Utilities protect pole transformers and branch lines with single-pole drop-out fuse cutouts, which line workers operate from the ground with an insulated stick.
We want a cutout of our own for 15 kV lines.

1. Rating: 15 kV, 100 A continuous, 50 or 60 Hz. It must interrupt 10 kA and withstand 110 kV impulse and 42 kV at power frequency.
2. At least 200 mm of creepage from live metal to earth. It stays outdoors for decades in sun, rain and frost.
3. It takes replaceable fuse links to IEEE C37.42 from 1 to 100 A, with a 19 mm button and a bare leader up to 6.5 mm thick. The standing pull on the link must be 15 to 40 N.
4. When the link melts, the fuseholder must fall open unaided and hang at least 130 degrees from shut.
5. Hot gas must not blow toward the upper contact.
6. The stick has a 12 mm prong. Opening may take at most 150 N. When closing, the holder must find its place from 12 mm to either side and survive a 200 N shove.
7. A portable loadbreak tool hangs beside the upper contact, on either side, from a 9 mm round bar. It pulls down with up to 150 N.
8. Copper or aluminium conductors, 4 to 14 mm. The upper one pulls back with 150 N, the lower one down with 150 N.
9. It mounts on an IEEE C37.42 crossarm bracket with one M12 or half-inch carriage bolt.
10. At most 6.5 kg without the bracket.
11. 30,000 a year, at a factory cost below 40 dollars.
12. We have a press shop, machining, moulding, welding and assembly. Regular suppliers cover ceramics, castings, forgings, composites, polymers, springs, plating and fasteners.

## Design

The holder has to stay shut for years under firm contact pressure, yet fall open when a thin wire melts. That wire may carry only 15 to 40 N. Most of the design follows from this conflict.

**One insulator, leaning forward**

Live metal sits above and below, with the earthed bracket between. Two post insulators on a steel base would work. The base has to span about 400 mm, which at 50 x 5 mm is 0.79 kg of steel, and there are four cemented ends. One insulator held at its middle needs three joints and no base, so it serves both the mass and the cost limit.

I choose porcelain over silicone rubber on a glass rod. Rubber is lighter, but porcelain does not age in sunlight or track after an arc, and the mass limit leaves room for it. 
Air sets the length of the body. Clearance tables ask for 160 mm at 95 kV impulse and 220 mm at 125 kV, so about 190 mm at 110 kV. A body of 288 mm would leave only about 150 mm from the hood to the centre insert. I make it 400 mm long, and the tube grows with it. The shortest way through air then runs 160 mm along the body and about 107 mm round it, which is √(160² + 107²) = 192 mm.

There are four sheds on each side of the centre, 85 mm across at most, with plain core between them. Sheds along the whole length would add about 0.4 kg and break the mass limit. Creepage to the centre insert is about 275 mm.

The insulator leans 18 degrees, top forward. The tube's middle lies 44 mm ahead of the hinge journals and 185 mm above them. Upright, its weight would act 44 mm ahead of the hinge. Leaning, it acts 44 cos 18° + 185 sin 18° = 99 mm ahead, so gravity opens the holder more surely.

**Pressing hard without pulling on the link**

The upper contact is a copper leaf with a conical seat, which drops over the crown of the holder's cap. A leaf that made its own force would have to be spring alloy. A coil spring above it lets the leaf be ordinary copper. With 2 mm wire, 21 mm mean diameter and four coils the rate is 3.8 N/mm, and 15.6 mm of compression gives 59 N.

Below, the journals are 12 mm in 12.6 mm open pockets, so the holder lifts out easily. Such a loose pivot is a poor conductor. Two silvered beryllium copper strips therefore press on cams on the trunnion, the casting that turns in the hinge. Stainless leaves behind them add force. I estimate 110 N on each strip, still to be tested.

The tube is pinned to the trunnion above the journals, making a toggle. The strips press 9.4 mm above the journals, a torque of 220 x 9.4 = 2.1 N m toward open. The upper spring adds about 60 x 13 = 0.8 N m. If the link held this directly, at a lever of about 40 mm, it would carry some 70 N. That is over the limit.

So a small lever, the flipper, stands between them. Hooks on its ears catch a bar on the lower ferrule and lean back over it, so the flipper's shaft bears most of the load. The link only holds the flipper against its torsion spring: 0.61 N m at 39 mm is 16 N. With what the hooks pass on I estimate 22 N. A 0.8 mm stainless wire beside the silver element bears it, at 22 / 0.50 = 44 MPa.

When the link melts, the flipper throws the leader out and unlatches the toggle. The trunnion turns 32 degrees while the toggle folds 35, and the cap sinks about 11 mm. The crown sits 2.3 mm deep in its seat and the leaf can follow 3 mm, so the cap comes free.

**Gas, recoil and the stick**

Venting both ends would lower the pressure but blow at the upper contact. I close the top with a solid cap and let the gas out below. The tube is glass-epoxy, 25 mm outside, wound on an arc-quenching fibre liner with a 13 mm bore. Recoil drives the holder up, so rims on the trunnion run under guard pads in the hinge, with 0.7 mm between them.

The stick pushes and pulls on a ring with a 37 mm opening, and lifts the open holder by a 15 mm eye on the trunnion. Two hooks of 9 mm bar gather the upper ferrule from about 15 mm aside and also anchor the loadbreak tool. The support bar behind the ferrule stops it 2 mm past shut.

**Copper only where current flows**

The cost aim settles the upper end. Current goes from strap to leaf to cap. Hood, end insert, support and hooks conduct only for the moment in which a loadbreak tool takes the current over, at 100 / 63.6 mm² = 1.6 A/mm² in the hook. They are galvanised steel, not brass. One M8 bolt clamps strap, leaf, hood, insert and support.

The upper strap is 30 x 5 mm copper. The conductor's 150 N acts 58 mm up; taken across the bolt hole that is 8,700 / 87.5 mm³ = 99 MPa. At 3 mm it would be 276 MPa, too much for copper. The lower strap is 4 mm, because its load has a shorter lever.

At 30,000 a year, progressive dies pay for the hood, support, straps and contacts. Each is one thickness with round corners. The hinge, trunnion and ferrules have pockets, ears and arms that would waste much brass if milled, so they are investment cast, with pivots and threads cut afterwards. The clamp jaws are simple and number 60,000 of each kind a year; gravity dies suit them, with 2 degrees of draft. They are tinned for aluminium conductors. The centre insert is forged, because it changes from a round rod to a flat. The end inserts are bent bar. Fired porcelain varies in size, so all three inserts are set in poured cement, which takes up the scatter. The cap is turned and the pins are cold headed. Bolts, nuts, washers and spring pins are bought.

**Order of assembly**

The inserts are cemented first. The hook rod is welded to the support before galvanising. The leaf is threaded through the hood and swung up onto its spring, and the guide pin is riveted to it. This group, the strap and the support go on the upper insert; hinge, lower strap and contacts go on the lower; then the conductor clamps. The tube is wound on its liner, and the ferrules are bonded and pinned. Trunnion, flipper and spring follow, then link, cap and leader. The finished holder is hung in the hinge about 135 degrees open and swung shut.

**Check against the brief**

- 100 A: of the permanent contacts the lower strips are tightest, at 100 / 28.8 mm² = 3.5 A/mm². Temperature rise is to be tested.
- 10 kA: to be tested.
- 110 kV and 42 kV: 110 kV isn't shown. There is about 192 mm of air from the hood to the centre insert against 190 mm, which the scatter of fired porcelain can use up, and both are to be tested. The margin is thin, so the impulse test is still a risk; if it fails, the hood's sides must be cut back or the body lengthened.
- Creepage: met, about 275 mm.
- Weather: porcelain, galvanised steel, stainless and painted glass are chosen for it; life is to be tested.
- Links: met for button and leader. Pull about 22 N, to be tested.
- Drop-out: met by geometry. The holder balances close to its stop, which is at 150 degrees. Release with worn or dry contacts is to be tested.
- Gas: met; the only vent is at the bottom.
- Stick prong: met, with 15 mm at the smaller opening.
- Opening pull: with greased contacts (friction 0.15), the spring pressed to 68 N and about 14 N from bending the leaf, 82 x tan 53.5° x 401/328 = 135 N at the ring; to be tested. A dry seat could exceed 150 N. That stays open: the seat needs a flatter wall, or the buyer must agree to regrease it in service.
- Guidance: met, about 15 mm.
- 200 N shove: met by calculation. The ring sees about 90 MPa against 120 for cast brass, and the support bar 82 MPa.
- Loadbreak tool: the hook rod sees 150 x 72 / 71.6 = 151 MPa, the support 180 MPa, the end insert 132 MPa at its bolt hole and the mounting flat about 240 MPa at its hole. All are below yield, which is 235 MPa for the rod and 355 for the rest. The cutout's weight and the lower conductor bring the flat to about 320 MPa, so it needs a proof load with all three. The hook weld and the cement are to be tested.
- Conductors: size met. Both straps stay near 100 MPa. Half-hard copper bears about 200, soft copper too little, so the drawings must name the temper.
- Bracket: met, with a 14 mm hole.
- Mass: not yet shown, about 6.4 kg against 6.5. The pieces as drawn come to 6.27 kg, the leader adds 0.38 m x 0.22 kg/m = 0.08 kg, and the tube's glass is about 0.06 kg heavier than reckoned there. Only 0.1 kg is left and fired porcelain varies, so the first insulators are to be weighed. If they run heavy, the sheds must be made thinner but kept as wide, because the shortest way through air runs round them.
- Cost: not costed, so the 40 dollars isn't shown; supplier prices and shop times must be added up before tools are ordered. A steel hood, support and hooks, dies for the strip parts and a single insulator serve it.

The weakest spot is the stop at the end of the fall. I estimate a 29 N m peak there. The lugs overlap the trunnion's legs by 4.75 mm on each side, which puts about 100 MPa on their small faces, close to the proof stress of cast brass; with 3.75 mm it would be about 126 MPa, past it. They will bed in, and a drop test must show that this ends; otherwise the lugs need larger faces. Nothing locks the holder shut either; height alone keeps people off, and the least mounting height is still to be settled with the buyer.

design.py (build123d, millimetres) builds the pieces and their assembly, and ends with product, the parts list, where each made piece names the folder of its shop programs. Its other words: bodies: what moves as one, the first standing still; joins: how the copies of a body hold; joints: a tree, each at 0 in the pose drawn; after: joints that move first; holds_by: the pair that keeps a setting, or hand, or load; flexible: thin and springy; stops: copies that meet at the end of a range; followers: pushed along until they touch; springs: their two ends; cables: drawn only; order: each copy with the way it comes from, and how far; show: about six seconds of the product at work; stands: false if it is held, hung or bolted down; mounted: what a wall, door or bench holds; flexes: a piece that bends as the hinge; in_place: wound, tied or threaded where it sits; yearly: how many are made in a year; spec: the ratings, loads, sizes and flows of such a product; turn: leaves its place by turning; tools: tool points with their payload; harnesses: wires and cables with their ends, holds and runs, cut to length. Part 1 of 2:

FILE: design.py
"""Drop-out expulsion fuse cutout, 15 kV, 100 A."""
from math import asin, cos, degrees, radians, sin, tan

from build123d import *


# Layout, from the middle of the insulator: z along it, x toward the fuseholder
LEAN, HEIGHT = 18, 285.8
BOLT_X, TUBE_X = 53, 160
JOURNAL_X, JOURNAL_Z = 116, -239.5
BOLT_D, BOLT_HOLE, SQUARE_HOLE, CAST_FILLET = 8, 9, 9, 0.5
KEY_PLAY, KEY_T, KEY_H = 0.3, 3, 2  # lips that keep a piece from turning on its one bolt

# Insulator
INSULATOR_L, END_D, END_FROM, END_ROUND = 400, 71, 168, 7  # 192 mm of air from the hood to the centre insert
BARREL_D, BARREL_L, BARREL_ROUND, BACK_FLAT = 80, 54, 5, 38
SHED_D, END_SHED_D, CORE_D, CORE_RISE = 85, 74, 54, 4  # 275 mm of creepage from either end insert to the centre insert
SHEDS, SHED_FROM, SHED_PITCH, SHED_ROUND, SHED_FLANK, END_SHED_FLANK = 4, 46, 35, 3, 18, 24
CAVITY_D, CAVITY_DEPTH, NOTCH_DEPTH, CAVITY_ROUND = 32, 56, 17, 3
SOCKET_D, SOCKET_DEPTH = 24, 50
PIT_R, PIT_DEPTH, PIT_AT = 5, 3, 26  # two pits in each cavity key the cement against pull and twist

# Inserts
INSERT_W, INSERT_T, INSERT_Z, INSERT_END = 25, 8, 190, 65
INSERT_LEG, INSERT_BEND, KEY_HOLE_AT = 42, 12, 32
ROD_D, ROD_OUT, FLAT_L, FLAT_T, FLAT_BLEND = 17, 22, 57, 8, 18
ROD_L, DENT_AT, DENT_R, DENT_DEPTH, FORGE_DRAFT = 59, 46, 12, 2, 7
FLAT_W, FLAT_ROOT_W, MOUNT_HOLE = 34, 12, 14  # for the M12 or 1/2 inch bolt of an IEEE C37.42 crossarm bracket

# Upper contact; a strip's path is its centre line, from the bolt hole
STRAP_W, STRIP_CORNER = 30, 3
UPPER_STRAP, UPPER_STRAP_T, UPPER_CLAMP_Z = [(45, 0), (-21.5, 0), (-21.5, 74)], 5, 58
HOOD_FROM, HOOD_TO, HOOD_W, HOOD_H, HOOD_T, HOOD_BEND, HOOD_HEEL, HOOD_NOSE = -17, 135, 44, 30, 2, 3, 8, 20
BEAD_X, BEAD_L, BEAD_W, BEAD_H, BEAD_ROUND = 73, 48, 6, 1, 2.5
LANCE_X, LANCE_L, LANCE_H = 3, 18, 5  # two tabs of the hood straddle the insert
LEAF_SLOT_X, LEAF_SLOT_L = 33.5, 15  # the leaf comes up through the hood and lies against the strap
SEAT_X, LEAF_DROP = TUBE_X - BOLT_X, 36
LEAF = [(-13, 0), (31, 0), (86, -LEAF_DROP), (119.5, -LEAF_DROP), (129, -33.5), (148, -20)]  # the ramp eases to 15 degrees before the seat
LEAF_W, LEAF_T, LEAF_BEND = 25, 1.6, 4
SEAT_D, SEAT_DEPTH, SEAT_ROUND = 11, 3.5, 2  # the tool rounds all four corners of the seat; the two outer ones are drawn
SPRING_D, SPRING_WIRE, SPRING_COILS, SPRING_FREE = 23, 2, 4, 48  # 60 N on the cap
GUIDE_D, GUIDE_HEAD_D, GUIDE_HEAD_H, GUIDE_LIFT = 4, 6.5, 1.5, 3
GUIDE_SLOT, GUIDE_TAIL_D, GUIDE_TAIL_HOLE, GUIDE_UPSET_D, GUIDE_UPSET_H = (6.5, 4.5), 2.9, 3, 5, 0.8
SUPPORT, SUPPORT_T = [(-13, 0), (39, 0), (87.5, -45), (87.5, -68)], 5
SUPPORT_ROOT_L, SUPPORT_PLAY = 40, 0.5  # its root is keyed between the hood's sides
OVERTRAVEL = 0.312  # degrees past the seat at which the bar stops the holder: 2 mm
HOOK_D, HOOK_BEND, HOOK_WELD_AT = 9, 13.5, 6
HOOK = [(0, 27, 0), (34, 20, -12), (72, 35, -22), (60, 49, 9)]  # one side, from the weld; the waist centres the ferrule within 1 mm

# Lower contact
LOWER_STRAP, LOWER_STRAP_T, LOWER_CLAMP_Z, FOOT_HOLE_X = [(13, 0), (-23.5, 0), (-23.5, -53), (3, -53)], 4, -36.5, -7.5
CONTACT_T, CONTACT_LEG, BACKING_T, BACKING_LEG, BACKING_BEND = 1.6, 31, 1, 29, 6
FORK, FORK_CROTCH, FORK_GAP = [(-12, 14), (-7, 14), (7, 22)], 16, 26  # half the outline at the bolt
CONTACT_PRELOAD, BACKING_PRELOAD = 13, 15  # degrees that the cams push them back, for 110 N on each strip

# Parallel-groove clamps
CLAMP_L, CLAMP_W, CLAMP_CORNER, BASE_H, KEEPER_H, JAW_GAP = 28, 45, 8, 9, 13, 0.5
DIE_DRAFT = 2
KEEPER_RIM_H, KEEPER_WAIST_H, KEEPER_TOP_H, KEEPER_WAIST, KEEPER_TOP = 2.5, 7.5, 11, (25, 37), (20, 24)
HEEL_L, HEEL_T, HEEL_H, HEEL_ROUND, HEEL_SLIDE = 10, 3, 3.5, 1, 3
ROCKER_R, ROCKER_L, ROCKER_SLOT = 15, 17, (10, 16)  # the keeper tips up to 11 degrees onto a heel, under a washer that stays square
GROOVES = [(-9, 4, 1.5), (12, 7, 3.5)]  # place, radius and depth, for conductors of 4 to 8 and 8 to 14 mm

# Hinge, from the journals' axis
HINGE_W, HINGE_NECK_W, HINGE_WALL, HINGE_ROUND = 62, 40, 4, 5
HINGE_BACK, HINGE_FLARE, HINGE_FRONT, ROOF_FRONT, ROOF_Z, PAD_H = -72, -51, 15, -11, 43.5, 2
WINDOW_FROM, WINDOW_W, WINDOW_ROUND = -46, 28, 3
JOURNAL_D, JOURNAL_L, POCKET_W, LIP_X, HORN_Z = 12, 64, 12.6, 6, 29
POCKET_Z = (POCKET_W - JOURNAL_D) / 2
CHEEK = [(HINGE_BACK, 50, 0), (ROOF_FRONT, 50, 0), (ROOF_FRONT, 36, 20), (-8, 4, 0), (-POCKET_W / 2, POCKET_Z, 0), (LIP_X, POCKET_Z, 0),
         (LIP_X, 10, 2), (9, 15, 2), (11, HORN_Z, 1), (14, HORN_Z, 1), (HINGE_FRONT, 4, 30), (13, -19, 5), (-2, -23, 6),
         (-45, 23, 6), (HINGE_FLARE, 26.5, 0), (HINGE_BACK, 37, 0)]
RIB, RIB_W, RIB_H = [(-46, 32), (-6, -10)], 3, 1
GUARD_BACK, GUARD_TOP, GUARD_R, GUARD_H = -22, 14, 13.2, 3  # a pad in each cheek stiffens the pocket, and hooks over the trunnion's rim
LUG_FACE, LUG_BACK, LUG_BOTTOM, LUG_H = (7, 10.5), 6.5, -15, 8.5  # the lugs stop the swing
LEAD_IN_L, LEAD_IN = 10, 2  # the horns taper inside
SWING, DROP, FOLD, FLIP = 150, 32, 35, 70  # travel of holder, of trunnion and toggle as the tube sinks, and of flipper

# Trunnion, from the journals' axis
TOGGLE_X, TOGGLE_Z, TOGGLE_BOSS_D, PIVOT_HOLE = 13, 35.5, 14, 6
WEB_W, GAP_W, ARCH_W, LEGS_W, RIMS_W = 16, 25, 31, 46.5, 53
GAP_L, GAP_ROUND, TAB_STOP_X = 38, 2.5, 14
OPENING_FLOOR, OPENING_TOP, OPENING_ROUND = 4.5, 13.5, 4
ARCH, EDGE_ROUND = [(2, OPENING_TOP, 12), (7.5, 11, 1.5), (10, 14.5, 1.5), (3, 17, 15), (-13, 17, 1)], 0.8
WEB = [(-25, 10, 1), (-10, 10, 1), (-10, 15, 1), (4, 15, 1), (8, 13, 1), (TAB_STOP_X, 20, 1), (TAB_STOP_X, TOGGLE_Z, 0), (7, TOGGLE_Z + 2, 0),
       (4.5, 20, 5), (-12, 19, 20), (-23, 20, 1)]
CAM = (-18.5, 8.5, 10)  # the lobes stand behind and above the journals, so the strips push the toggle open; they follow for 45 degrees
LEG = [(0, 0, 0), (-1, -5.5, 0), (-13.5, -4.5, 2), CAM, (-16, 21, 4), (-9.5, 21, 2), (-7, 13, 0)]  # round the back of the opening
SHOULDER_AT, SHOULDER_LEAN = 11.5, 15  # the legs' front faces meet the hinge's lugs
RIM_R, RIM_ARC = 12.5, (-103, -40)  # the rims stay under the hinge's guards for the first 60 degrees
STUD_PAD, STUD_ANGLE, STUD_L, STUD_OUT = (-29, 10), 35, 35, 23
STUD_FACE_D, STUD_BOSS_D, STUD_BOSS_L = 22, 17, 13
EYE_X, EYE_D, EYE_HOLE, EYE_T, EYE_ROUND = -17, 23, 15, 4.5, 1.8
EYE_ARCH, EYE_ARCH_R = (-13.5, 20), 25
EYE_STEM, EYE_STEM_W, EYE_STEM_T, EYE_STEM_BEND = [(-26.5, 41.3), (-36.5, 32), (-32, 18)], 7.5, 3.6, 12
EYE_NECK = [(-8, 44.3, 9, 3.5), (-2.5, 43.5, 4.5, 3.8), (3, 43, 7, 6), (8.5, 41.5, 11, 10), (16, 37.5, 12, 6)]  # x, z, width and height
FOLD_STOP_L, FOLD_STOP_R = 10, 3
RIVET_D, RIVET_HEAD_D, RIVET_HEAD_H, RIVET_ROLL_H, RIVET_BORE, RIVET_BORE_DEPTH = 5.9, 9, 2, 1, 4, 1.5

# Flipper, from its shaft
FLIPPER_T, FLIPPER_TAIL, FLIPPER_STRAIGHT = 1.6, -12, 16
FLIPPER_CURVE, FLIPPER_NOSE = [(50, 18), (12, 26)], [(32.5, -8), (38, 1)]  # radius and angle of each arc, and the slant of the sides' ends
CHANNEL_W, CHANNEL_H, CHANNEL_BEND = 11.5, 5, 2
FLIPPER_W, EAR_R, EAR_FRONT, LATCH_PLAY = 24, 6, 16, 0.1
LATCH_X, LATCH_D, CATCH_H, CATCH_LEAN = 9.5, 4, 3, 25  # the hooks lean back over the ferrule's bar, so the shaft and not the link bears the toggle
COIL_D, COIL_WIRE, COIL_PITCH, COIL_TURNS, COIL_PRELOAD = 10, 1.8, 1.85, 9.22, 110  # 16 N on the link
COIL_LEG, COIL_TOE, COIL_TOE_BEND = 12, 12, 3  # one leg stands against the trunnion, the other's toe lies across the channel
COIL_SHIFT = 0.8  # its legs push the coil forward and up, against the shaft

# Fuseholder
TUBE_D, TUBE_FROM, TUBE_TO = 25, -233, 124
LINER_D, BORE_D, RESIN_FILM = 17, 13, 0.02  # the glass is wound wet onto the liner
BOND, SLEEVE_BOND = 0.15, 0.05
FERRULE_D, FERRULE_ROUND, UPPER_FERRULE_Z, UPPER_FERRULE_L, LOWER_FERRULE_L = 30, 2, 89, 39, 30
NECK_D, NECK_L = 19.5, 9
THREAD_D, THREAD_PITCH, THREAD_L, THREAD_CHAMFER = 22, 1.5, 10, 1
THREAD_PLAY = 0.06  # off the neck and onto the cap, for 6g in 6H after silvering
RING_X, RING_Z, RING_D, RING_T, RING_W = 53.5, -1, 45, 4, 7
RING_WEB, RING_WEB_T = [(14, 0, 0), (29, 0, 4), (33, -4, 0), (41, 15, 0), (36, 16, 4), (30, 23, 5), (14, 23, 0)], 4
PIN_D, PIN_L, PIN_WALL, PIN_SLOT, PIN_BOSS_D = 3, 6, 0.6, 0.36, 6
PIN_GRIP = 2  # the holes end blind, half way through the glass wall
UPPER_PIN_Z, UPPER_PINS, LOWER_PIN_Z, LOWER_PINS = 107, (-60, 60, 180), -216, (-60, 60)
ARM_H, ARMS_W, ARM_PLAY, BLOCK_X = 15, 26, 0.3, -18.5
TAB_W, TAB_PLAY, TAB_TOP, TAB_BOTTOM = 22, 0.1, -10.5, -19.5  # from the toggle pin
FINGER_ROOT, FINGER_W = (17, 18.5), 19  # from the journals' axis; the finger carries the bar that the flipper catches
CAP_D, CAP_L, CAP_HEX, CAP_HEX_L, CAP_CHAMFER, CAP_ROUND = 28, 20, 24, 6, 1, 3
CROWN_D, CROWN_ROUND, RELIEF_D, RELIEF_L = 18, 4, 22.4, 3

# Fuse link, 100 A type K, with the 19 mm button of IEEE C37.42
BUTTON_D, BUTTON_H, SHANK_D, SHANK_L = 19, 2.5, 9.5, 20
ELEMENT_D, ELEMENT_L, ELEMENT_GRIP = 1.6, 60, 6  # sized to melt at 230 A in 300 s and 1560 A in 0.1 s
STRAIN_D, STRAIN_X, WIRE_PLAY, NIPPLE_D = 0.8, 1.7, 0.1, 6  # a strain wire beside the element bears the pull; both are crimped in thin nipples
CRIMP_D, CRIMP_BORE, CRIMP_L, LEADER_D, LEADER_L, LEADER_GRIP = 8.5, 7, 20, 6.5, 380, 11  # the standard barrel for 25 mm2
SLEEVE_D, SLEEVE_L, WRAP_FROM, WRAP = 11.5, 140, -105, 270

# Bought M8 hardware
HEX_AF, NUT_H, HEX_HEAD_H, TIP_CHAMFER = 13, 6.8, 5.3, 0.6
DOME_D, DOME_H, SQUARE_L, PLAIN_D, PLAIN_L = 20, 4.5, 5, 7.19, 7.5
WASHER_D, WASHER_HOLE, WASHER_T, WIDE_WASHER_D, WIDE_WASHER_T = 16, 8.4, 1.6, 24, 2
LOCK_D, LOCK_HOLE, LOCK_T, LOCK_SPLIT = 14.5, 8.5, 2, 0.5
CONICAL_D, CONICAL_T = 18, 2
STACK_BOLT_L, CLAMP_BOLT_L, HINGE_BOLT_L = 35, 45, 35

UPWARD, DOWNWARD = (Align.CENTER, Align.CENTER, Align.MIN), (Align.CENTER, Align.CENTER, Align.MAX)


def turned(point, angle):
    """A point of a side view, turned clockwise about the origin."""
    return Vector(point).rotate(Axis.Z, -angle)


def corner(point, radius):
    return point.X, point.Y, radius


def rounded(corners, plane=Plane.XZ):
    """A face from corners given as (x, y, radius)."""
    with BuildSketch(plane) as face:
        with BuildLine():
            Polyline([c[:2] for c in corners], close=True)
        make_face()
        for x, y, radius in corners:
            if radius:
                fillet(face.vertices().sort_by_distance((x, y))[0], radius)
    return face.sketch


# Places that follow from the sizes
HOOD_Z = INSERT_Z + INSERT_T / 2 + HOOD_T
LEAF_Z, STRAP_Z = HOOD_Z + LEAF_T / 2, HOOD_Z + LEAF_T + UPPER_STRAP_T / 2
LANCE_Y, LEAF_SLOT_W = (INSERT_W + HOOD_T) / 2 + KEY_PLAY, LEAF_W + 2 * KEY_PLAY
SUPPORT_Y, SUPPORT_ROOT_TO = HOOD_W / 2 - HOOD_T - SUPPORT_PLAY, SUPPORT[0][0] + SUPPORT_ROOT_L
SUPPORT_ROOT = [(SUPPORT[0][0], SUPPORT_Y, STRIP_CORNER), (SUPPORT_ROOT_TO, SUPPORT_Y, STRIP_CORNER), (SUPPORT_ROOT_TO + SUPPORT_T, STRAP_W / 2, 0)]
SUPPORT_Z = INSERT_Z - (INSERT_T + SUPPORT_T) / 2
SPRING_Z = LEAF_Z - LEAF_DROP + LEAF_T / 2
SPRING_L = HOOD_Z - HOOD_T - SPRING_Z
GUIDE_L = HOOD_Z + GUIDE_LIFT - SPRING_Z - SEAT_DEPTH
CEILING_Z = JOURNAL_Z + ROOF_Z - HINGE_WALL
CONTACT_Z = CEILING_Z - LOWER_STRAP_T - CONTACT_T / 2
BACKING_Z = CONTACT_Z - (CONTACT_T + BACKING_T) / 2
CONTACT_X = JOURNAL_X - BOLT_X + rounded(LEG).bounding_box().min.X - CONTACT_T / 2
BACKING_X = CONTACT_X - (CONTACT_T + BACKING_T) / 2
CONTACT = [(FORK[0][0], 0), (CONTACT_X, 0), (CONTACT_X, -CONTACT_LEG)]
BACKING = [(FORK[0][0], 0), (BACKING_X, 0), (BACKING_X, -BACKING_LEG)]
SLOPE = (Vector(SUPPORT[2]) - Vector(SUPPORT[1])).normalized()
WELD = Vector(SUPPORT[2]) - SLOPE * HOOK_WELD_AT + turned(SLOPE, 90) * (SUPPORT_T + HOOK_D) / 2
HOOK_PATH = [(x, -y, z) for x, y, z in reversed(HOOK)] + HOOK
LUG = [turned((-SHOULDER_AT, along), SHOULDER_LEAN + SWING) for along in LUG_FACE]
COIL_L, COIL_LEAN = COIL_TURNS * COIL_PITCH, 90 - 360 * (COIL_TURNS % 1)
LATCH_R = LATCH_D / 2 + LATCH_PLAY
FLIPPER_TOP, LATCH = COIL_SHIFT - (COIL_D + COIL_WIRE) / 2, Vector(LATCH_X, EAR_R + LATCH_R)
FLIPPER_Z, WING_BEND = FLIPPER_TOP - FLIPPER_T / 2, (FLIPPER_W - CHANNEL_W) / 4
ANVIL_Z = turned((FLIPPER_TAIL, FLIPPER_TOP), FLIP).Y
LEG_SEAT_X = COIL_SHIFT + turned((-(COIL_D + COIL_WIRE) / 2, COIL_LEG), -COIL_LEAN).X
STUD = Pos(STUD_PAD[0], 0, STUD_PAD[1]) * Rot(0, 180 + STUD_ANGLE, 0)
ARM_X, LOWER_FERRULE_Z = JOURNAL_X + TOGGLE_X - TUBE_X, JOURNAL_Z + TOGGLE_Z
PIN_R = TUBE_D / 2 - PIN_GRIP + PIN_L
TUBE_SOCKET_L = TUBE_TO - UPPER_FERRULE_Z + BOND
NECK_TOP = UPPER_FERRULE_L + NECK_L + THREAD_L
BUTTON_Z = UPPER_FERRULE_Z + NECK_TOP
CAP_Z, CAP_DEPTH = BUTTON_Z - THREAD_L, THREAD_L + BUTTON_H
CROWN_GAP = (CROWN_D - SEAT_D) / 2 - 2 * CROWN_ROUND * (1 - sin(radians(45)))  # the crown bears on the seat's 45 degree wall
CAP_H = SPRING_Z - LEAF_T + SEAT_DEPTH - CROWN_GAP - CAP_Z
ELEMENT_Z = BUTTON_Z - SHANK_L + ELEMENT_GRIP - ELEMENT_L
LINK_WIRES = [(0, ELEMENT_D), (-STRAIN_X, STRAIN_D)]


def strip_side(path, thickness, bend):
    """The side view of a strip that is bent along a path."""
    with BuildSketch(Plane.XZ) as side:
        with BuildLine():
            FilletPolyline(path, radius=bend + thickness / 2)
        trace(line_width=thickness)
    return side.sketch


def strip(path, width, thickness, bend):
    """A bent strip with round corners."""
    with BuildPart() as part:
        extrude(strip_side(path, thickness, bend), width / 2, both=True)
        fillet(part.edges().filter_by(lambda e: abs(e.length - thickness) < 0.001), STRIP_CORNER)
    return part.part


def both_sides(half):
    """A whole outline from its half at +y."""
    return half + [(x, -y, *radius) for x, y, *radius in reversed(half)]


def sector(radius, start, end):
    """Part of a disc in the side view, between two angles clockwise from the top."""
    with BuildSketch(Plane.XZ) as face:
        Circle(radius)
        Polygon((0, 0), turned((0, 2 * radius), end), turned((0, 2 * radius), start), align=None, mode=Mode.INTERSECT)
    return face.sketch


def sleeve(outer, bore, length):
    with BuildPart() as part:
        Cylinder(outer / 2, length, align=UPWARD)
        Hole(bore / 2)
    return part.part


def pin_seats(z, angles):
    """The outer ends of a ferrule's radial pins."""
    return [Rot(0, 0, angle) * Pos(PIN_R, 0, z) * Rot(0, 90, 0) for angle in angles]


def porcelain_blank():
    core = CORE_D / 2
    half = [(BARREL_D / 2, BARREL_L / 2, BARREL_ROUND), (core, BARREL_L / 2 + CORE_RISE, SHED_ROUND)]
    for i, (d, flank) in enumerate([(SHED_D, SHED_FLANK)] * (SHEDS - 1) + [(END_SHED_D, END_SHED_FLANK)]):
        z, tip = SHED_FROM + i * SHED_PITCH, d / 2 + SHED_ROUND / sin(radians(flank)) - SHED_ROUND
        foot = (tip - core) * tan(radians(flank))
        half += [(core, z - foot, SHED_ROUND), (tip, z, SHED_ROUND), (core, z + foot, SHED_ROUND)]
    half += [(core, END_FROM - CORE_RISE, SHED_ROUND), (END_D / 2, END_FROM, BARREL_ROUND), (END_D / 2, INSULATOR_L / 2, END_ROUND), (0, INSULATOR_L / 2, 0)]
    with BuildPart() as blank:
        revolve(rounded(both_sides(half)), Axis.Z)
    return blank.part


def end_cavity():
    """The upper cavity, with the notch that the insert leaves by."""
    with BuildPart() as cavity:
        with Locations((0, 0, INSULATOR_L / 2)):
            Box(END_D, CAVITY_D - 1, NOTCH_DEPTH, align=(Align.MIN, Align.CENTER, Align.MAX))
            fillet(cavity.edges().filter_by(Axis.X).group_by(Axis.Z)[0], CAVITY_ROUND)
            Cylinder(CAVITY_D / 2, CAVITY_DEPTH, align=DOWNWARD)
        fillet(cavity.edges().sort_by(Axis.Z)[0], CAVITY_ROUND)
        with Locations((0, 0, INSULATOR_L / 2 - PIT_AT)), GridLocations(0, CAVITY_D + 2 * (PIT_DEPTH - PIT_R), 1, 2):
            Sphere(PIT_R)
    return cavity.part


def centre_cavity():
    with BuildPart() as cavity:
        with BuildSketch(Plane.YZ.offset(-BACK_FLAT)):
            Circle(SOCKET_D / 2)
        extrude(amount=SOCKET_DEPTH)
        fillet(cavity.edges().sort_by(Axis.X)[-1], CAVITY_ROUND)
        with Locations((PIT_AT - BACK_FLAT, 0, 0)), GridLocations(0, SOCKET_D + 2 * (PIT_DEPTH - PIT_R), 1, 2):
            Sphere(PIT_R)
    return cavity.part


ENDS = [Rot(0, 0, 0), Rot(180, 0, 0)]
MOUNT = Pos(-BACK_FLAT - ROD_OUT, 0, 0) * Rot(0, -LEAN, 0)


def make_insulator():
    with BuildPart() as insulator:
        add(porcelain_blank())
        with Locations((-BACK_FLAT, 0, 0)):
            Box(BARREL_D, BARREL_D, BARREL_L + 2 * BARREL_ROUND, align=(Align.MAX, Align.CENTER, Align.CENTER), mode=Mode.SUBTRACT)
        add([centre_cavity()] + [end * end_cavity() for end in ENDS], mode=Mode.SUBTRACT)
    return insulator.part


def make_end_insert():
    with BuildPart() as insert:
        extrude(strip_side([(INSERT_END, 0), (0, 0), (0, -INSERT_LEG)], INSERT_T, INSERT_BEND), INSERT_W / 2, both=True)
        with Locations((BOLT_X, 0, 0), Location((0, 0, -KEY_HOLE_AT), (0, 90, 0))):
            Hole(BOLT_HOLE / 2)
    return insert.part


def centre_forging():
    with BuildPart() as forging:
        plan = both_sides([(0, FLAT_ROOT_W / 2, 3), (-FLAT_BLEND, FLAT_W / 2, FLAT_W), (-FLAT_L, FLAT_W / 2, FLAT_W / 2 - 2)])
        extrude(rounded(plan, Plane.XY), FLAT_T / 2, taper=FORGE_DRAFT)
        fillet(forging.edges().group_by(Axis.Z)[-1], 2)
        mirror(about=Plane.XY)
        with BuildSketch(Plane.XY.rotated((0, LEAN, 0))):
            with Locations((ROD_L / 2, 0)):
                SlotCenterToCenter(ROD_L, ROD_D)
            split(bisect_by=Plane.XZ)
        revolve(axis=Axis.X.located(Rot(0, LEAN, 0)))
        Cone(ROD_D / 2 - 0.1, FLAT_T / 2 - 0.5, FLAT_BLEND, rotation=(0, -90, 0), align=UPWARD)
        with BuildSketch(Plane.XZ):  # two dents key the rod in the cement
            with Locations([turned((DENT_AT, side * (ROD_D / 2 + DENT_R - DENT_DEPTH)), LEAN) for side in (1, -1)]):
                Circle(DENT_R)
        extrude(amount=ROD_D, both=True, mode=Mode.SUBTRACT)
    return forging.part


def make_centre_insert():
    with BuildPart() as insert:
        add(centre_forging())
        with Locations((FLAT_W / 2 - FLAT_L, 0)):
            Hole(MOUNT_HOLE / 2)
    return insert.part


def make_end_cement():
    with BuildPart() as cement:
        add(end_cavity())
        add(porcelain_blank(), mode=Mode.INTERSECT)
        add(Pos(0, 0, INSERT_Z) * make_end_insert(), mode=Mode.SUBTRACT)
    return cement.part


def make_centre_cement():
    with BuildPart() as cement:
        add(centre_cavity())
        add(MOUNT * centre_forging(), mode=Mode.SUBTRACT)
    return cement.part


def make_upper_strap():
    with BuildPart() as strap:
        add(strip(UPPER_STRAP, STRAP_W, UPPER_STRAP_T, UPPER_STRAP_T))
        with Locations((0, 0, 0), Location((UPPER_STRAP[1][0], 0, UPPER_CLAMP_Z), (0, 90, 0))):  # for DIN 603 necks
            Box(SQUARE_HOLE, SQUARE_HOLE, UPPER_STRAP_T, mode=Mode.SUBTRACT)
    return strap.part


def make_lower_strap():
    with BuildPart() as strap:
        add(strip(LOWER_STRAP, STRAP_W, LOWER_STRAP_T, LOWER_STRAP_T))
        Hole(BOLT_HOLE / 2, LOWER_STRAP_T)
        with Locations((FOOT_HOLE_X, 0, LOWER_STRAP[2][1]), Location((LOWER_STRAP[1][0], 0, LOWER_CLAMP_Z), (0, 90, 0))):
            Box(SQUARE_HOLE, SQUARE_HOLE, LOWER_STRAP_T, mode=Mode.SUBTRACT)
    return strap.part


def make_hood():
    with BuildPart() as hood:
        with BuildSketch(Plane.YZ.offset(HOOD_FROM)):
            with Locations((0, -HOOD_H)):
                RectangleRounded(HOOD_W, 2 * HOOD_H, HOOD_BEND + HOOD_T)
                RectangleRounded(HOOD_W - 2 * HOOD_T, 2 * (HOOD_H - HOOD_T), HOOD_BEND, mode=Mode.SUBTRACT)
        extrude(amount=HOOD_TO - HOOD_FROM)
        side = rounded([(HOOD_FROM, 0, 0), (HOOD_FROM, -HOOD_H, HOOD_HEEL), (HOOD_TO, -HOOD_H, HOOD_NOSE), (HOOD_TO, 0, 0)])
        extrude(side, HOOD_W, both=True, mode=Mode.INTERSECT)
        with BuildSketch():
            Circle(BOLT_HOLE / 2)
            with Locations((LANCE_X, 0)), GridLocations(0, 2 * LANCE_Y - LANCE_H, 1, 2):
                Rectangle(LANCE_L, LANCE_H)
            with Locations((LEAF_SLOT_X, 0)):
                RectangleRounded(LEAF_SLOT_L, LEAF_SLOT_W, HOOD_T / 2)
            with Locations((SEAT_X, 0)):
                SlotOverall(*GUIDE_SLOT)
        extrude(amount=-HOOD_T, mode=Mode.SUBTRACT)
        with Locations((LANCE_X, 0, 0)), GridLocations(0, 2 * LANCE_Y, 1, 2):
            Box(LANCE_L, HOOD_T, LANCE_H + HOOD_T / 2, align=DOWNWARD)
        for z, mode in [(0, Mode.ADD), (-HOOD_T, Mode.SUBTRACT)]:  # stiffening bead
            with BuildSketch(Pos(BEAD_X, 0, z)):
                RectangleRounded(BEAD_L + 2 * BEAD_H, BEAD_W + 2 * BEAD_H, BEAD_ROUND + BEAD_H)
            extrude(amount=BEAD_H, taper=45, mode=mode)
    return hood.part


def make_contact_leaf():
    with BuildPart() as leaf:
        add(strip(LEAF, LEAF_W, LEAF_T, LEAF_BEND))
        Hole(BOLT_HOLE / 2)
        with Locations((SEAT_X, 0, LEAF_T / 2 - LEAF_DROP)):
            Cone(SEAT_D / 2 + SEAT_DEPTH, SEAT_D / 2, SEAT_DEPTH, align=UPWARD)
            with Locations((0, 0, -LEAF_T)):
                Cone(SEAT_D / 2 + SEAT_DEPTH, SEAT_D / 2, SEAT_DEPTH, align=UPWARD, mode=Mode.SUBTRACT)
            Hole(GUIDE_TAIL_HOLE / 2)
        rings = leaf.edges().filter_by(GeomType.CIRCLE).filter_by(lambda e: e.is_closed and e.radius > BOLT_HOLE / 2).sort_by(Axis.Z)
        fillet([rings[0], rings[-1]], SEAT_ROUND)
    return leaf.part


def make_contact_spring():
    return sleeve(SPRING_D, SPRING_D - 2 * SPRING_WIRE, SPRING_L)  # the room that its coils fill


def make_guide_pin():
    with BuildPart() as pin:
        Cylinder(GUIDE_D / 2, GUIDE_L, align=UPWARD)
        Cylinder(GUIDE_TAIL_D / 2, LEAF_T, align=DOWNWARD)
        with Locations((0, 0, GUIDE_L)):
            Cylinder(GUIDE_HEAD_D / 2, GUIDE_HEAD_H, align=UPWARD)
        chamfer(pin.edges().sort_by(Axis.Z)[-1], GUIDE_HEAD_H / 2)
        with Locations((0, 0, -LEAF_T)):
            Cylinder(GUIDE_UPSET_D / 2, GUIDE_UPSET_H, align=DOWNWARD)
    return pin.part


def make_support_bar():
    with BuildPart() as bar:
        add(strip(SUPPORT, STRAP_W, SUPPORT_T, SUPPORT_T))
        extrude(rounded(both_sides(SUPPORT_ROOT), Plane.XY), SUPPORT_T / 2, both=True)
        Hole(BOLT_HOLE / 2)
    return bar.part


def make_hook_rod():
    with BuildPart() as rod:
        with BuildLine() as path:
            FilletPolyline(HOOK_PATH, radius=HOOK_BEND)
        with BuildSketch(Plane(path.line @ 0, z_dir=path.line % 0)):
            Circle(HOOK_D / 2)
        sweep()
    return rod.part


def fork(path, thickness, bend):
    """A plate on the hinge bolt, with two strips that hang behind the trunnion's cams."""
    with BuildPart() as part:
        extrude(strip_side(path, thickness, bend), FORK[-1][1], both=True)
        with BuildSketch():
            Polygon(both_sides(FORK + [(JOURNAL_X, FORK[-1][1])])[::-1], align=None)
            with Locations((FORK_CROTCH, 0)):
                Rectangle(JOURNAL_X, FORK_GAP, align=(Align.MIN, Align.CENTER), mode=Mode.SUBTRACT)
        extrude(amount=2 * CONTACT_LEG, both=True, mode=Mode.INTERSECT)
        fillet(part.edges().filter_by(lambda e: abs(e.length - thickness) < 0.001), STRIP_CORNER)
        Hole(BOLT_HOLE / 2)
    return part.part


def make_lower_contact():
    return fork(CONTACT, CONTACT_T, BACKING_BEND + BACKING_T)


def make_backing_spring():
    return fork(BACKING, BACKING_T, BACKING_BEND)


def conductor_grooves(side):
    """The grooves of the jaw that lies above (1) or below (-1) its face."""
    with BuildPart() as grooves:
        for y, radius, depth in GROOVES:
            with Locations((0, y, side * (depth - radius))):
                Cylinder(radius, 2 * CLAMP_L, rotation=(0, 90 * side, 0))
    return grooves.part


def make_clamp_base():
    with BuildPart() as base:
        with BuildSketch(Plane.XY.offset(-BASE_H / 2)):
            RectangleRounded(CLAMP_L, CLAMP_W, CLAMP_CORNER)
            RectangleRounded(BOLT_HOLE, BOLT_HOLE, CAST_FILLET, mode=Mode.SUBTRACT)
        extrude(amount=BASE_H / 2, both=True, taper=DIE_DRAFT)
        with BuildSketch(Plane.XY.offset(JAW_GAP - HEEL_H)), GridLocations(0, CLAMP_W, 1, 2):  # notches that the keeper's heels stand in
            RectangleRounded(HEEL_L + 2 * KEY_PLAY, 2 * (HEEL_T + HEEL_SLIDE), HEEL_ROUND)
        extrude(amount=HEEL_H, taper=-DIE_DRAFT, mode=Mode.SUBTRACT)
        with BuildSketch(Plane.XY.offset(-BASE_H)), GridLocations(0, STRAP_W + 2 * KEY_PLAY + KEY_T, 1, 2):  # lips beside the strap
            RectangleRounded(CLAMP_L - CLAMP_CORNER, KEY_T, HEEL_ROUND)
        extrude(amount=-KEY_H, taper=DIE_DRAFT)
        add(conductor_grooves(-1), mode=Mode.SUBTRACT)
    return base.part


def keeper_rib(outline, length):
    """A rib across the keeper, whose sides lean in from the jaw's face."""
    with BuildPart() as rib:
        with BuildSketch():
            Rectangle(length, CLAMP_W)
        extrude(amount=2 * KEEPER_H, both=True, taper=DIE_DRAFT)
        extrude(outline, length, both=True, mode=Mode.INTERSECT)
    return rib.part


def make_clamp_keeper():
    with BuildSketch(Plane.YZ) as back:  # ends in two heels
        with Locations((0, -HEEL_H)):
            Rectangle(CLAMP_W, KEEPER_TOP_H + HEEL_H, align=(Align.CENTER, Align.MIN))
            Trapezoid(CLAMP_W - 2 * HEEL_T, HEEL_H, 90 - DIE_DRAFT, align=(Align.CENTER, Align.MIN), mode=Mode.SUBTRACT)
        fillet(back.vertices().group_by(Axis.Y)[-1], CLAMP_CORNER)
        fillet(back.vertices().group_by(Axis.Y)[0], HEEL_ROUND)
    with BuildSketch(Plane.YZ) as rocker:  # under the washer
        with Locations((0, KEEPER_H - ROCKER_R)):
            Circle(ROCKER_R)
        split(bisect_by=Plane.ZX.offset(KEEPER_WAIST_H))
    with BuildPart() as keeper:
        with BuildSketch():
            RectangleRounded(CLAMP_L, CLAMP_W, CLAMP_CORNER)
        extrude(amount=KEEPER_RIM_H, taper=DIE_DRAFT)
        add(keeper.faces().sort_by(Axis.Z)[-1])
        for z, size in [(KEEPER_WAIST_H, KEEPER_WAIST), (KEEPER_TOP_H, KEEPER_TOP)]:
            with BuildSketch(Plane.XY.offset(z)):
                RectangleRounded(*size, CLAMP_CORNER)
        loft()
        add([keeper_rib(back.sketch, HEEL_L), keeper_rib(rocker.sketch, ROCKER_L)])
        add(conductor_grooves(1), mode=Mode.SUBTRACT)
        for z, length in zip((0, KEEPER_H), ROCKER_SLOT):
            with BuildSketch(Plane.XY.offset(z)):
                SlotOverall(length, BOLT_HOLE + 2 * z * tan(radians(DIE_DRAFT)), rotation=90)
        loft(mode=Mode.SUBTRACT)
    return keeper.part


def hinge_plan(inset, beyond):
    """The hinge's outline from above, or that of its hollow."""
    neck, wide = HINGE_NECK_W / 2 - inset, HINGE_W / 2 - inset
    half = [(HINGE_BACK - beyond, neck, 0), (HINGE_BACK, neck, 0), (HINGE_FLARE, wide, 0), (HINGE_FRONT + beyond, wide, 0)]
    return rounded(both_sides(half), Plane.XY.offset(ROOF_Z - inset))


def hinge_lead_in():
    """The room that widens between the horns' tips."""
    inside = HINGE_W / 2 - HINGE_WALL
    half = [(HORN_Z - LEAD_IN_L, inside, 0), (HORN_Z, inside + LEAD_IN, 0), (2 * ROOF_Z, inside + LEAD_IN, 0)]
    return extrude(rounded([(y, z, r) for z, y, r in both_sides(half)], Plane.YZ), 2 * HINGE_FRONT, dir=(1, 0, 0))


def make_hinge():
    seat_l, seat_w, lead_in = INSERT_END - JOURNAL_X - HINGE_BACK + 2 * KEY_PLAY, INSERT_W + 2 * KEY_PLAY, hinge_lead_in()
    sill = LUG[0].Y
    guard = rounded([(0, GUARD_TOP, 0), (GUARD_BACK, GUARD_TOP, 0), (GUARD_BACK, sill, 0), (0, sill, 0)]) - Plane.XZ * Circle(GUARD_R)
    guard += rounded([(GUARD_BACK, sill, 0), (GUARD_BACK, -ROOF_Z, 0), (HINGE_FRONT, -ROOF_Z, 0), (HINGE_FRONT, sill, 0)])
    lug = rounded([corner(LUG[0], CAST_FILLET), corner(LUG[1], CAST_FILLET), (LUG[0].X, LUG_BOTTOM, 2), (LUG_BACK, LUG_BOTTOM, 2), (LUG_BACK, sill, 0)])
    with BuildPart() as hollow:
        extrude(hinge_plan(HINGE_WALL, 10), 2 * ROOF_Z, dir=(0, 0, -1))
        fillet(hollow.edges().group_by(Axis.Z)[-1], 1)
    with BuildPart() as hinge:
        extrude(hinge_plan(0, 5), 2 * ROOF_Z, dir=(0, 0, -1))
        fillet(hinge.edges().group_by(Axis.Z)[-1], HINGE_ROUND)
        add(hollow.part, mode=Mode.SUBTRACT)
        for side in (1, -1):
            for face, height in [(guard, GUARD_H), (lug, LUG_H)]:
                extrude(Pos(0, side * (HINGE_W / 2 - HINGE_WALL), 0) * face, height, dir=(0, -side, 0))
        extrude(rounded(CHEEK), HINGE_W, both=True, mode=Mode.INTERSECT)
        with Locations(Location((0, 0, POCKET_Z), (90, 0, 0))):
            Hole(POCKET_W / 2)
        with BuildSketch(Plane.XZ.offset(HINGE_W / 2), Plane.XZ.offset(-HINGE_W / 2 - RIB_H)):
            SlotCenterPoint((Vector(RIB[0]) + Vector(RIB[1])) / 2, RIB[1], RIB_W)
        extrude(amount=RIB_H)
        add(lead_in, mode=Mode.SUBTRACT)
        with Locations((HINGE_BACK, 0, ROOF_Z + PAD_H + KEY_H)):  # pad with lips round the insert
            Box(seat_l + KEY_T, seat_w + 2 * KEY_T, 2 * PAD_H + KEY_H, align=(Align.MIN, Align.CENTER, Align.MAX))
            Box(seat_l, seat_w, KEY_H, align=(Align.MIN, Align.CENTER, Align.MAX), mode=Mode.SUBTRACT)
        with BuildSketch(Plane.XY.offset(ROOF_Z)):  # window for the lifting eye
            RectangleRounded(-2 * WINDOW_FROM, WINDOW_W, WINDOW_ROUND)
        extrude(amount=-HINGE_WALL, mode=Mode.SUBTRACT)
        with Locations((BOLT_X - JOURNAL_X, 0, ROOF_Z)):
            Hole(BOLT_HOLE / 2)
    return hinge.part


def slab(side, width):
    """A side view given a width and rounded edges."""
    with BuildPart() as part:
        extrude(side, width / 2, both=True)
        fillet(part.edges().filter_by(Plane.XZ), EDGE_ROUND)
    return part.part


def flipper_room():
    """The hollow between the trunnion's legs; its roof is the flipper's anvil."""
    with BuildPart() as room:
        with Locations((0, 0, ANVIL_Z)):
            Box(GAP_L, GAP_W, GAP_L, align=DOWNWARD)
        fillet(room.edges().filter_by(Axis.X), GAP_ROUND)
    return room.part


def lifting_eye():
    """An arched ring, on a stem from the stud's boss and a neck from the toggle's."""
    with BuildPart() as eye:
        with BuildSketch(Plane.XZ), Locations(EYE_ARCH):
            Circle(EYE_ARCH_R + EYE_T / 2)
            Circle(EYE_ARCH_R - EYE_T / 2, mode=Mode.SUBTRACT)
        extrude(amount=EYE_D, both=True)
        with Locations((EYE_X, 0, EYE_ARCH[1])):
            Cylinder(EYE_D / 2, 2 * EYE_ARCH_R, align=UPWARD, mode=Mode.INTERSECT)
            fillet(eye.edges().filter_by(GeomType.LINE, reverse=True), EYE_ROUND)
            Hole(EYE_HOLE / 2)
        fillet(eye.faces().sort_by_distance((EYE_X, 0, 2 * ROOF_Z)).filter_by(lambda f: f.inner_wires())[0].inner_wires()[0].edges(), EYE_ROUND)
        with BuildLine(Plane.XZ) as stem:
            FilletPolyline(EYE_STEM, radius=EYE_STEM_BEND)
        with BuildSketch(Plane(stem.line @ 0, x_dir=(0, 1, 0), z_dir=stem.line % 0)):
            Ellipse(EYE_STEM_W / 2, EYE_STEM_T / 2)
        sweep()
        for x, z, width, height in EYE_NECK:
            with BuildSketch(Plane.YZ.offset(x)), Locations((0, z)):
                RectangleRounded(width, height, height / 3)
        loft()
    return eye.part


def trunnion_casting():
    arch = rounded([(ARCH[-1][0], ANVIL_Z, 1), (LEG_SEAT_X, ANVIL_Z, 1), (LEG_SEAT_X, OPENING_TOP, 1), *ARCH])
    foot, head = (Vector(z * tan(radians(SHOULDER_LEAN)) - SHOULDER_AT / cos(radians(SHOULDER_LEAN)), z) for z in (OPENING_FLOOR, TOGGLE_Z))
    opening = rounded([(0, foot.Y, 0), corner(foot, OPENING_ROUND), corner(head, 0), (0, head.Y, 0)])
    landing = degrees(asin((-TAB_TOP - FOLD_STOP_R) / FOLD_STOP_L))
    with BuildPart() as trunnion:
        extrude(rounded(LEG), LEGS_W / 2, both=True)
        extrude(sector(RIM_R, *RIM_ARC), RIMS_W / 2, both=True)
        extrude(opening, RIMS_W, both=True, mode=Mode.SUBTRACT)
        Cylinder(JOURNAL_D / 2, JOURNAL_L, rotation=(90, 0, 0))
        fillet(trunnion.edges().filter_by(GeomType.CIRCLE).filter_by(lambda e: e.is_closed), CAST_FILLET)
        add(slab(arch, ARCH_W))
        with BuildSketch(Plane.XZ, mode=Mode.PRIVATE) as web:  # with the toggle boss, and the nose that ends the fold
            add(rounded(WEB, Plane.XY))
            with Locations((TOGGLE_X, TOGGLE_Z)):
                Circle(TOGGLE_BOSS_D / 2)
                SlotCenterPoint(turned((FOLD_STOP_L / 2, 0), landing - FOLD), (0, 0), 2 * FOLD_STOP_R)
        add(slab(web.sketch, WEB_W))
        with Locations(STUD):  # the boss that the leader is clamped on
            Cone(STUD_BOSS_D / 2, STUD_FACE_D / 2, STUD_BOSS_L, align=DOWNWARD)
        add(lifting_eye())
        add(flipper_room(), mode=Mode.SUBTRACT)
    return trunnion.part


def make_trunnion():
    with BuildPart() as trunnion:
        add(trunnion_casting())
        with Locations(Plane.XZ), Locations((0, 0), (TOGGLE_X, TOGGLE_Z)):
            Hole(PIVOT_HOLE / 2)
        with Locations(STUD):
            Hole(BOLT_D / 2, STUD_OUT)
    return trunnion.part


def flipper_path():
    """The middle of the channel's web, from tail to nose."""
    with BuildLine(Plane.XZ) as path:
        run = Line((FLIPPER_TAIL, FLIPPER_Z), (FLIPPER_STRAIGHT, FLIPPER_Z))
        for radius, angle in FLIPPER_CURVE:
            run = JernArc(run @ 1, run % 1, radius, angle)
    return path.wire()


def flipper_section(x, ear_top=None):
    """The channel, open downward for the leader; at the shaft its sides turn up again as ears."""
    y, lip = (CHANNEL_W - FLIPPER_T) / 2, FLIPPER_TOP - CHANNEL_H
    with BuildSketch(Plane.YZ.offset(x)) as section:
        with BuildLine():
            FilletPolyline((-y, lip), (-y, FLIPPER_Z), (y, FLIPPER_Z), (y, lip), radius=CHANNEL_BEND + FLIPPER_T / 2)
            for side in (1, -1) if ear_top else ():
                wing = JernArc((side * y, lip), (0, -1), WING_BEND, side * 180)
                Line(wing @ 1, ((wing @ 1).X, ear_top))
        trace(line_width=FLIPPER_T)
    return section.sketch


def flipper_ear():
    """The corners of an ear and its hook, above the bend."""
    root, tip = (LATCH + turned((LATCH_R, along), -CATCH_LEAN) for along in (-LATCH_R * tan(radians(45 + CATCH_LEAN / 2)), CATCH_H))
    return [(-EAR_R, EAR_R, EAR_R), corner(root, 0.8), corner(tip, 0.8), (EAR_FRONT, tip.Y, 3), (EAR_FRONT, 0, 4), (EAR_R, FLIPPER_Z, 2)]


def make_flipper():
    under = FLIPPER_TOP - CHANNEL_H - WING_BEND - FLIPPER_T
    ear = rounded([(-EAR_R, under, 0), *flipper_ear(), (EAR_R, under, 0)])
    heel, tip = FLIPPER_NOSE
    nose = rounded([(*heel, 0), (*tip, 0), (2 * tip[0], heel[1], 0)])
    wings, channel, path = flipper_section(-EAR_R, OPENING_TOP), flipper_section(FLIPPER_TAIL), flipper_path()
    with BuildPart() as flipper:
        extrude(wings, EAR_R + EAR_FRONT, dir=(1, 0, 0))
        extrude(ear, FLIPPER_W, both=True, mode=Mode.INTERSECT)
        sweep(channel, path)
        extrude(nose, CHANNEL_W, both=True, mode=Mode.SUBTRACT)
        with Locations(Plane.XZ):
            Hole(PIVOT_HOLE / 2)
    return flipper.part


FIXED_LEG = Rot(0, -COIL_LEAN, 0) * Pos(-COIL_D / 2, COIL_L / 2, 0)


def make_flipper_spring():
    radius, wire = COIL_D / 2, COIL_WIRE / 2 - 0.01
    with BuildPart() as spring:
        with BuildSketch(Plane.XZ):  # the close-wound coils are drawn as a ring
            Circle(radius + COIL_WIRE / 2)
            Circle(radius - COIL_WIRE / 2, mode=Mode.SUBTRACT)
        extrude(amount=(COIL_L + COIL_WIRE) / 2, both=True)
        fillet(spring.edges().filter_by(GeomType.CIRCLE), 0.45 * COIL_WIRE)
        with Locations(FIXED_LEG):
            Cylinder(wire, COIL_LEG, align=UPWARD)
        with BuildLine(Plane((0, -COIL_L / 2, -radius))) as leg:
            FilletPolyline((0, 0), (COIL_LEG, 0), (COIL_LEG, COIL_TOE), radius=COIL_TOE_BEND)
        with BuildSketch(Plane(leg.line @ 0, z_dir=leg.line % 0)):
            Circle(wire)
        sweep()
    return spring.part


def pivot_rivet(grip):
    """A semi-tubular rivet as set: its head below, its rolled end above."""
    with BuildPart() as rivet:
        Cylinder(RIVET_D / 2, grip)
        with Locations((0, 0, -grip / 2)):
            Cylinder(RIVET_HEAD_D / 2, RIVET_HEAD_H, align=DOWNWARD)
        chamfer(rivet.edges().sort_by(Axis.Z)[0], RIVET_HEAD_H / 4)
        with Locations((0, 0, grip / 2)):
            Cylinder(RIVET_HEAD_D / 2, RIVET_ROLL_H, align=UPWARD)
            Hole(RIVET_BORE / 2, RIVET_BORE_DEPTH)
        fillet(rivet.edges().group_by(Axis.Z)[-1], 0.8 * RIVET_ROLL_H)
    return rivet.part


def make_toggle_pin():
    return pivot_rivet(ARMS_W)


def make_flipper_shaft():
    return pivot_rivet(JOURNAL_L)


TUBE_PINS = pin_seats(UPPER_PIN_Z - TUBE_FROM, UPPER_PINS) + pin_seats(LOWER_PIN_Z - TUBE_FROM, LOWER_PINS)
UPPER_SEATS = pin_seats(UPPER_PIN_Z - UPPER_FERRULE_Z, UPPER_PINS)
LOWER_SEATS = pin_seats(LOWER_PIN_Z - LOWER_FERRULE_Z, LOWER_PINS)


def make_fuse_tube():
    with BuildPart() as tube:
        add(sleeve(TUBE_D, LINER_D, TUBE_TO - TUBE_FROM))
        with Locations(TUBE_PINS):
            Hole(PIN_D / 2, PIN_L)
    return tube.part


def make_liner():
    return sleeve(LINER_D - 2 * RESIN_FILM, BORE_D, TUBE_TO - TUBE_FROM)


def upper_ferrule_body():
    with BuildPart() as body:
        Cylinder(FERRULE_D / 2, UPPER_FERRULE_L, align=UPWARD)
        fillet(body.edges().sort_by(Axis.Z)[-1], FERRULE_ROUND)
        extrude(rounded(RING_WEB), RING_WEB_T / 2, both=True)
        fillet(body.edges(Select.NEW).filter_by(Axis.Z), FERRULE_ROUND)
        with Locations(Location((RING_X, 0, RING_Z), (90, 0, 0))):
            Hole((RING_D - RING_T) / 2)
        with BuildSketch(Plane.XY.offset(RING_Z)):
            with Locations((RING_X + (RING_D - RING_T) / 2, 0)):
                SlotOverall(RING_W, RING_T, rotation=90)
        revolve(axis=Axis((RING_X, 0, RING_Z), (0, 1, 0)))
        with Locations(UPPER_SEATS):
            Cone(PIN_BOSS_D, PIN_BOSS_D / 2, PIN_BOSS_D / 2, align=DOWNWARD)
        Hole(TUBE_D / 2 + BOND, TUBE_SOCKET_L)
        fillet(body.edges(Select.LAST).sort_by(Axis.Z)[-1], CAST_FILLET)
    return body.part


def make_upper_ferrule():
    with BuildPart() as ferrule:
        add(upper_ferrule_body())
        with Locations((0, 0, NECK_TOP)):
            Cylinder(NECK_D / 2, NECK_L + THREAD_L, align=DOWNWARD)
            Cylinder(THREAD_D / 2, THREAD_L, align=DOWNWARD)
        chamfer(ferrule.edges().sort_by(Axis.Z)[-1], THREAD_CHAMFER)
        Hole(BORE_D / 2)
        with Locations(UPPER_SEATS):
            Hole(PIN_D / 2, PIN_L)
    return ferrule.part


def lower_ferrule_casting():
    journal = Vector(ARM_X - TOGGLE_X, -TOGGLE_Z)
    back, bar, root = journal.X + TAB_STOP_X + TAB_PLAY, journal + LATCH, journal + Vector(FINGER_ROOT)
    with BuildPart() as ferrule:
        with BuildSketch(Plane.XZ):  # arms
            with Locations((ARM_X / 2, 0)):
                SlotCenterToCenter(-ARM_X, ARM_H)
            with Locations((0, ARM_H / 2)):
                Rectangle(-BLOCK_X, LOWER_FERRULE_L, align=Align.MAX)
            split(bisect_by=Plane.YZ, keep=Keep.BOTTOM)
        extrude(amount=ARMS_W / 2, both=True)
        with Locations((0, 0, TAB_TOP)):
            Box(-4 * ARM_X, WEB_W + 2 * ARM_PLAY, LOWER_FERRULE_L, align=UPWARD, mode=Mode.SUBTRACT)
        extrude(rounded([(0, TAB_TOP, 0), (back, TAB_TOP, CAST_FILLET), (back, TAB_BOTTOM, 0), (0, TAB_BOTTOM, 0)]), TAB_W / 2, both=True)  # the toggle's stop
        with BuildSketch(Plane.XZ):  # finger and latch bar
            SlotCenterPoint((bar + root) / 2, bar, LATCH_D)
        extrude(amount=FINGER_W / 2, both=True)
        with Locations((bar.X, 0, bar.Y)):
            Cylinder(LATCH_D / 2, GAP_W, rotation=(90, 0, 0))
        with Locations((0, 0, ARM_H / 2)):
            Cylinder(FERRULE_D / 2, LOWER_FERRULE_L, align=DOWNWARD)
        with Locations(LOWER_SEATS):
            Cone(PIN_BOSS_D, PIN_BOSS_D / 2, PIN_BOSS_D / 2, align=DOWNWARD)
        Hole(TUBE_D / 2 + BOND)
    return ferrule.part


def make_lower_ferrule():
    with BuildPart() as ferrule:
        add(lower_ferrule_casting())
        with Locations(Location((ARM_X, 0, 0), (90, 0, 0))):
            Hole(PIVOT_HOLE / 2)
        with Locations(LOWER_SEATS):
            Hole(PIN_D / 2, PIN_L)
    return ferrule.part


def make_cap():
    with BuildPart() as cap:
        Cylinder(CAP_D / 2, CAP_L, align=UPWARD)
        chamfer(cap.edges().sort_by(Axis.Z)[0], CAP_CHAMFER)
        fillet(cap.edges().sort_by(Axis.Z)[-1], CAP_ROUND)
        with BuildSketch(Plane.XY.offset(CAP_L)):
            Circle(CAP_D)
            RegularPolygon(CAP_HEX / 2, 6, major_radius=False, mode=Mode.SUBTRACT)
        extrude(amount=-CAP_HEX_L, mode=Mode.SUBTRACT)
        Cylinder(CROWN_D / 2, CAP_H, align=UPWARD)
        fillet(cap.edges().sort_by(Axis.Z)[-1], CROWN_ROUND)
        Hole(THREAD_D / 2, CAP_DEPTH)
        with Locations((0, 0, CAP_DEPTH)):
            Cylinder(RELIEF_D / 2, RELIEF_L, align=DOWNWARD, mode=Mode.SUBTRACT)
    return cap.part


def nipple():
    """The end of button or crimp that is closed on the link's two wires."""
    with BuildPart() as part:
        Cylinder(NIPPLE_D / 2, ELEMENT_GRIP, align=UPWARD)
        for x, d in LINK_WIRES:
            with Locations((x, 0)):
                Hole((d + WIRE_PLAY) / 2)
    return part.part


def make_link_button():
    with BuildPart() as button:
        Cylinder(BUTTON_D / 2, BUTTON_H, align=UPWARD)
        Cylinder(SHANK_D / 2, SHANK_L - ELEMENT_GRIP, align=DOWNWARD)
        add(Pos(0, 0, -SHANK_L) * nipple())
    return button.part

def make_link_element():
    with BuildPart() as element:
        Cylinder(ELEMENT_D / 2, ELEMENT_L, align=UPWARD)
    return element.part


def make_strain_wire():
    with BuildPart() as wire:
        Cylinder(STRAIN_D / 2, ELEMENT_L, align=UPWARD)
    return wire.part


def make_link_crimp():
    with BuildPart() as crimp:
        add(Pos(0, 0, -ELEMENT_GRIP) * nipple())
        with Locations((0, 0, -CRIMP_L)):
            Cylinder(CRIMP_D / 2, CRIMP_L - ELEMENT_GRIP, align=UPWARD)
            Hole(CRIMP_BORE / 2, LEADER_GRIP)
    return crimp.part


def make_link_sleeve():
    return sleeve(SLEEVE_D, SHANK_D + 2 * SLEEVE_BOND, SLEEVE_L)


TURN, TURN_R = STUD * Pos(0, 0, LEADER_D / 2) * Rot(0, 0, WRAP_FROM), (WASHER_HOLE + LEADER_D) / 2


def make_leader_end():
    """The end of the leader, wrapped round the stud under the washer."""
    with BuildPart() as end:
        with BuildSketch(Plane.XZ):
            with Locations((TURN_R, 0)):
                Circle(LEADER_D / 2)
        revolve(axis=Axis.Z, revolution_arc=WRAP)
    return end.part


def make_carriage_bolt(length):
    dome = (DOME_D**2 / 4 + DOME_H**2) / (2 * DOME_H)
    with BuildPart() as bolt:
        with Locations((0, 0, DOME_H - dome)):
            Sphere(dome)
        split(bisect_by=Plane.XY)
        Box(BOLT_D, BOLT_D, SQUARE_L, align=DOWNWARD)
        Cylinder(PLAIN_D / 2, length, align=DOWNWARD)
        with Locations((0, 0, -length)):
            Cylinder(BOLT_D / 2, length - PLAIN_L, align=UPWARD)
        chamfer(bolt.edges().sort_by(Axis.Z)[0], TIP_CHAMFER)
    return bolt.part


def hexagon(height):
    with BuildPart() as part:
        Cylinder(HEX_AF / 2 + 1.1, height, align=UPWARD)
        chamfer(part.edges().filter_by(GeomType.CIRCLE), 1)
        with BuildSketch():
            RegularPolygon(HEX_AF / 2, 6, major_radius=False)
        extrude(amount=height, mode=Mode.INTERSECT)
    return part.part


def make_stud(length=STUD_L):
    with BuildPart() as stud:
        Cylinder(BOLT_D / 2, length, align=DOWNWARD)
        chamfer(stud.edges().sort_by(Axis.Z)[0], TIP_CHAMFER)
    return stud.part


def make_hinge_bolt():
    with BuildPart() as bolt:
        add([hexagon(HEX_HEAD_H), make_stud(HINGE_BOLT_L)])
    return bolt.part


def make_nut():
    with BuildPart() as nut:
        add(hexagon(NUT_H))
        Hole(BOLT_D / 2)
    return nut.part


def make_washer():
    return sleeve(WASHER_D, WASHER_HOLE, WASHER_T)
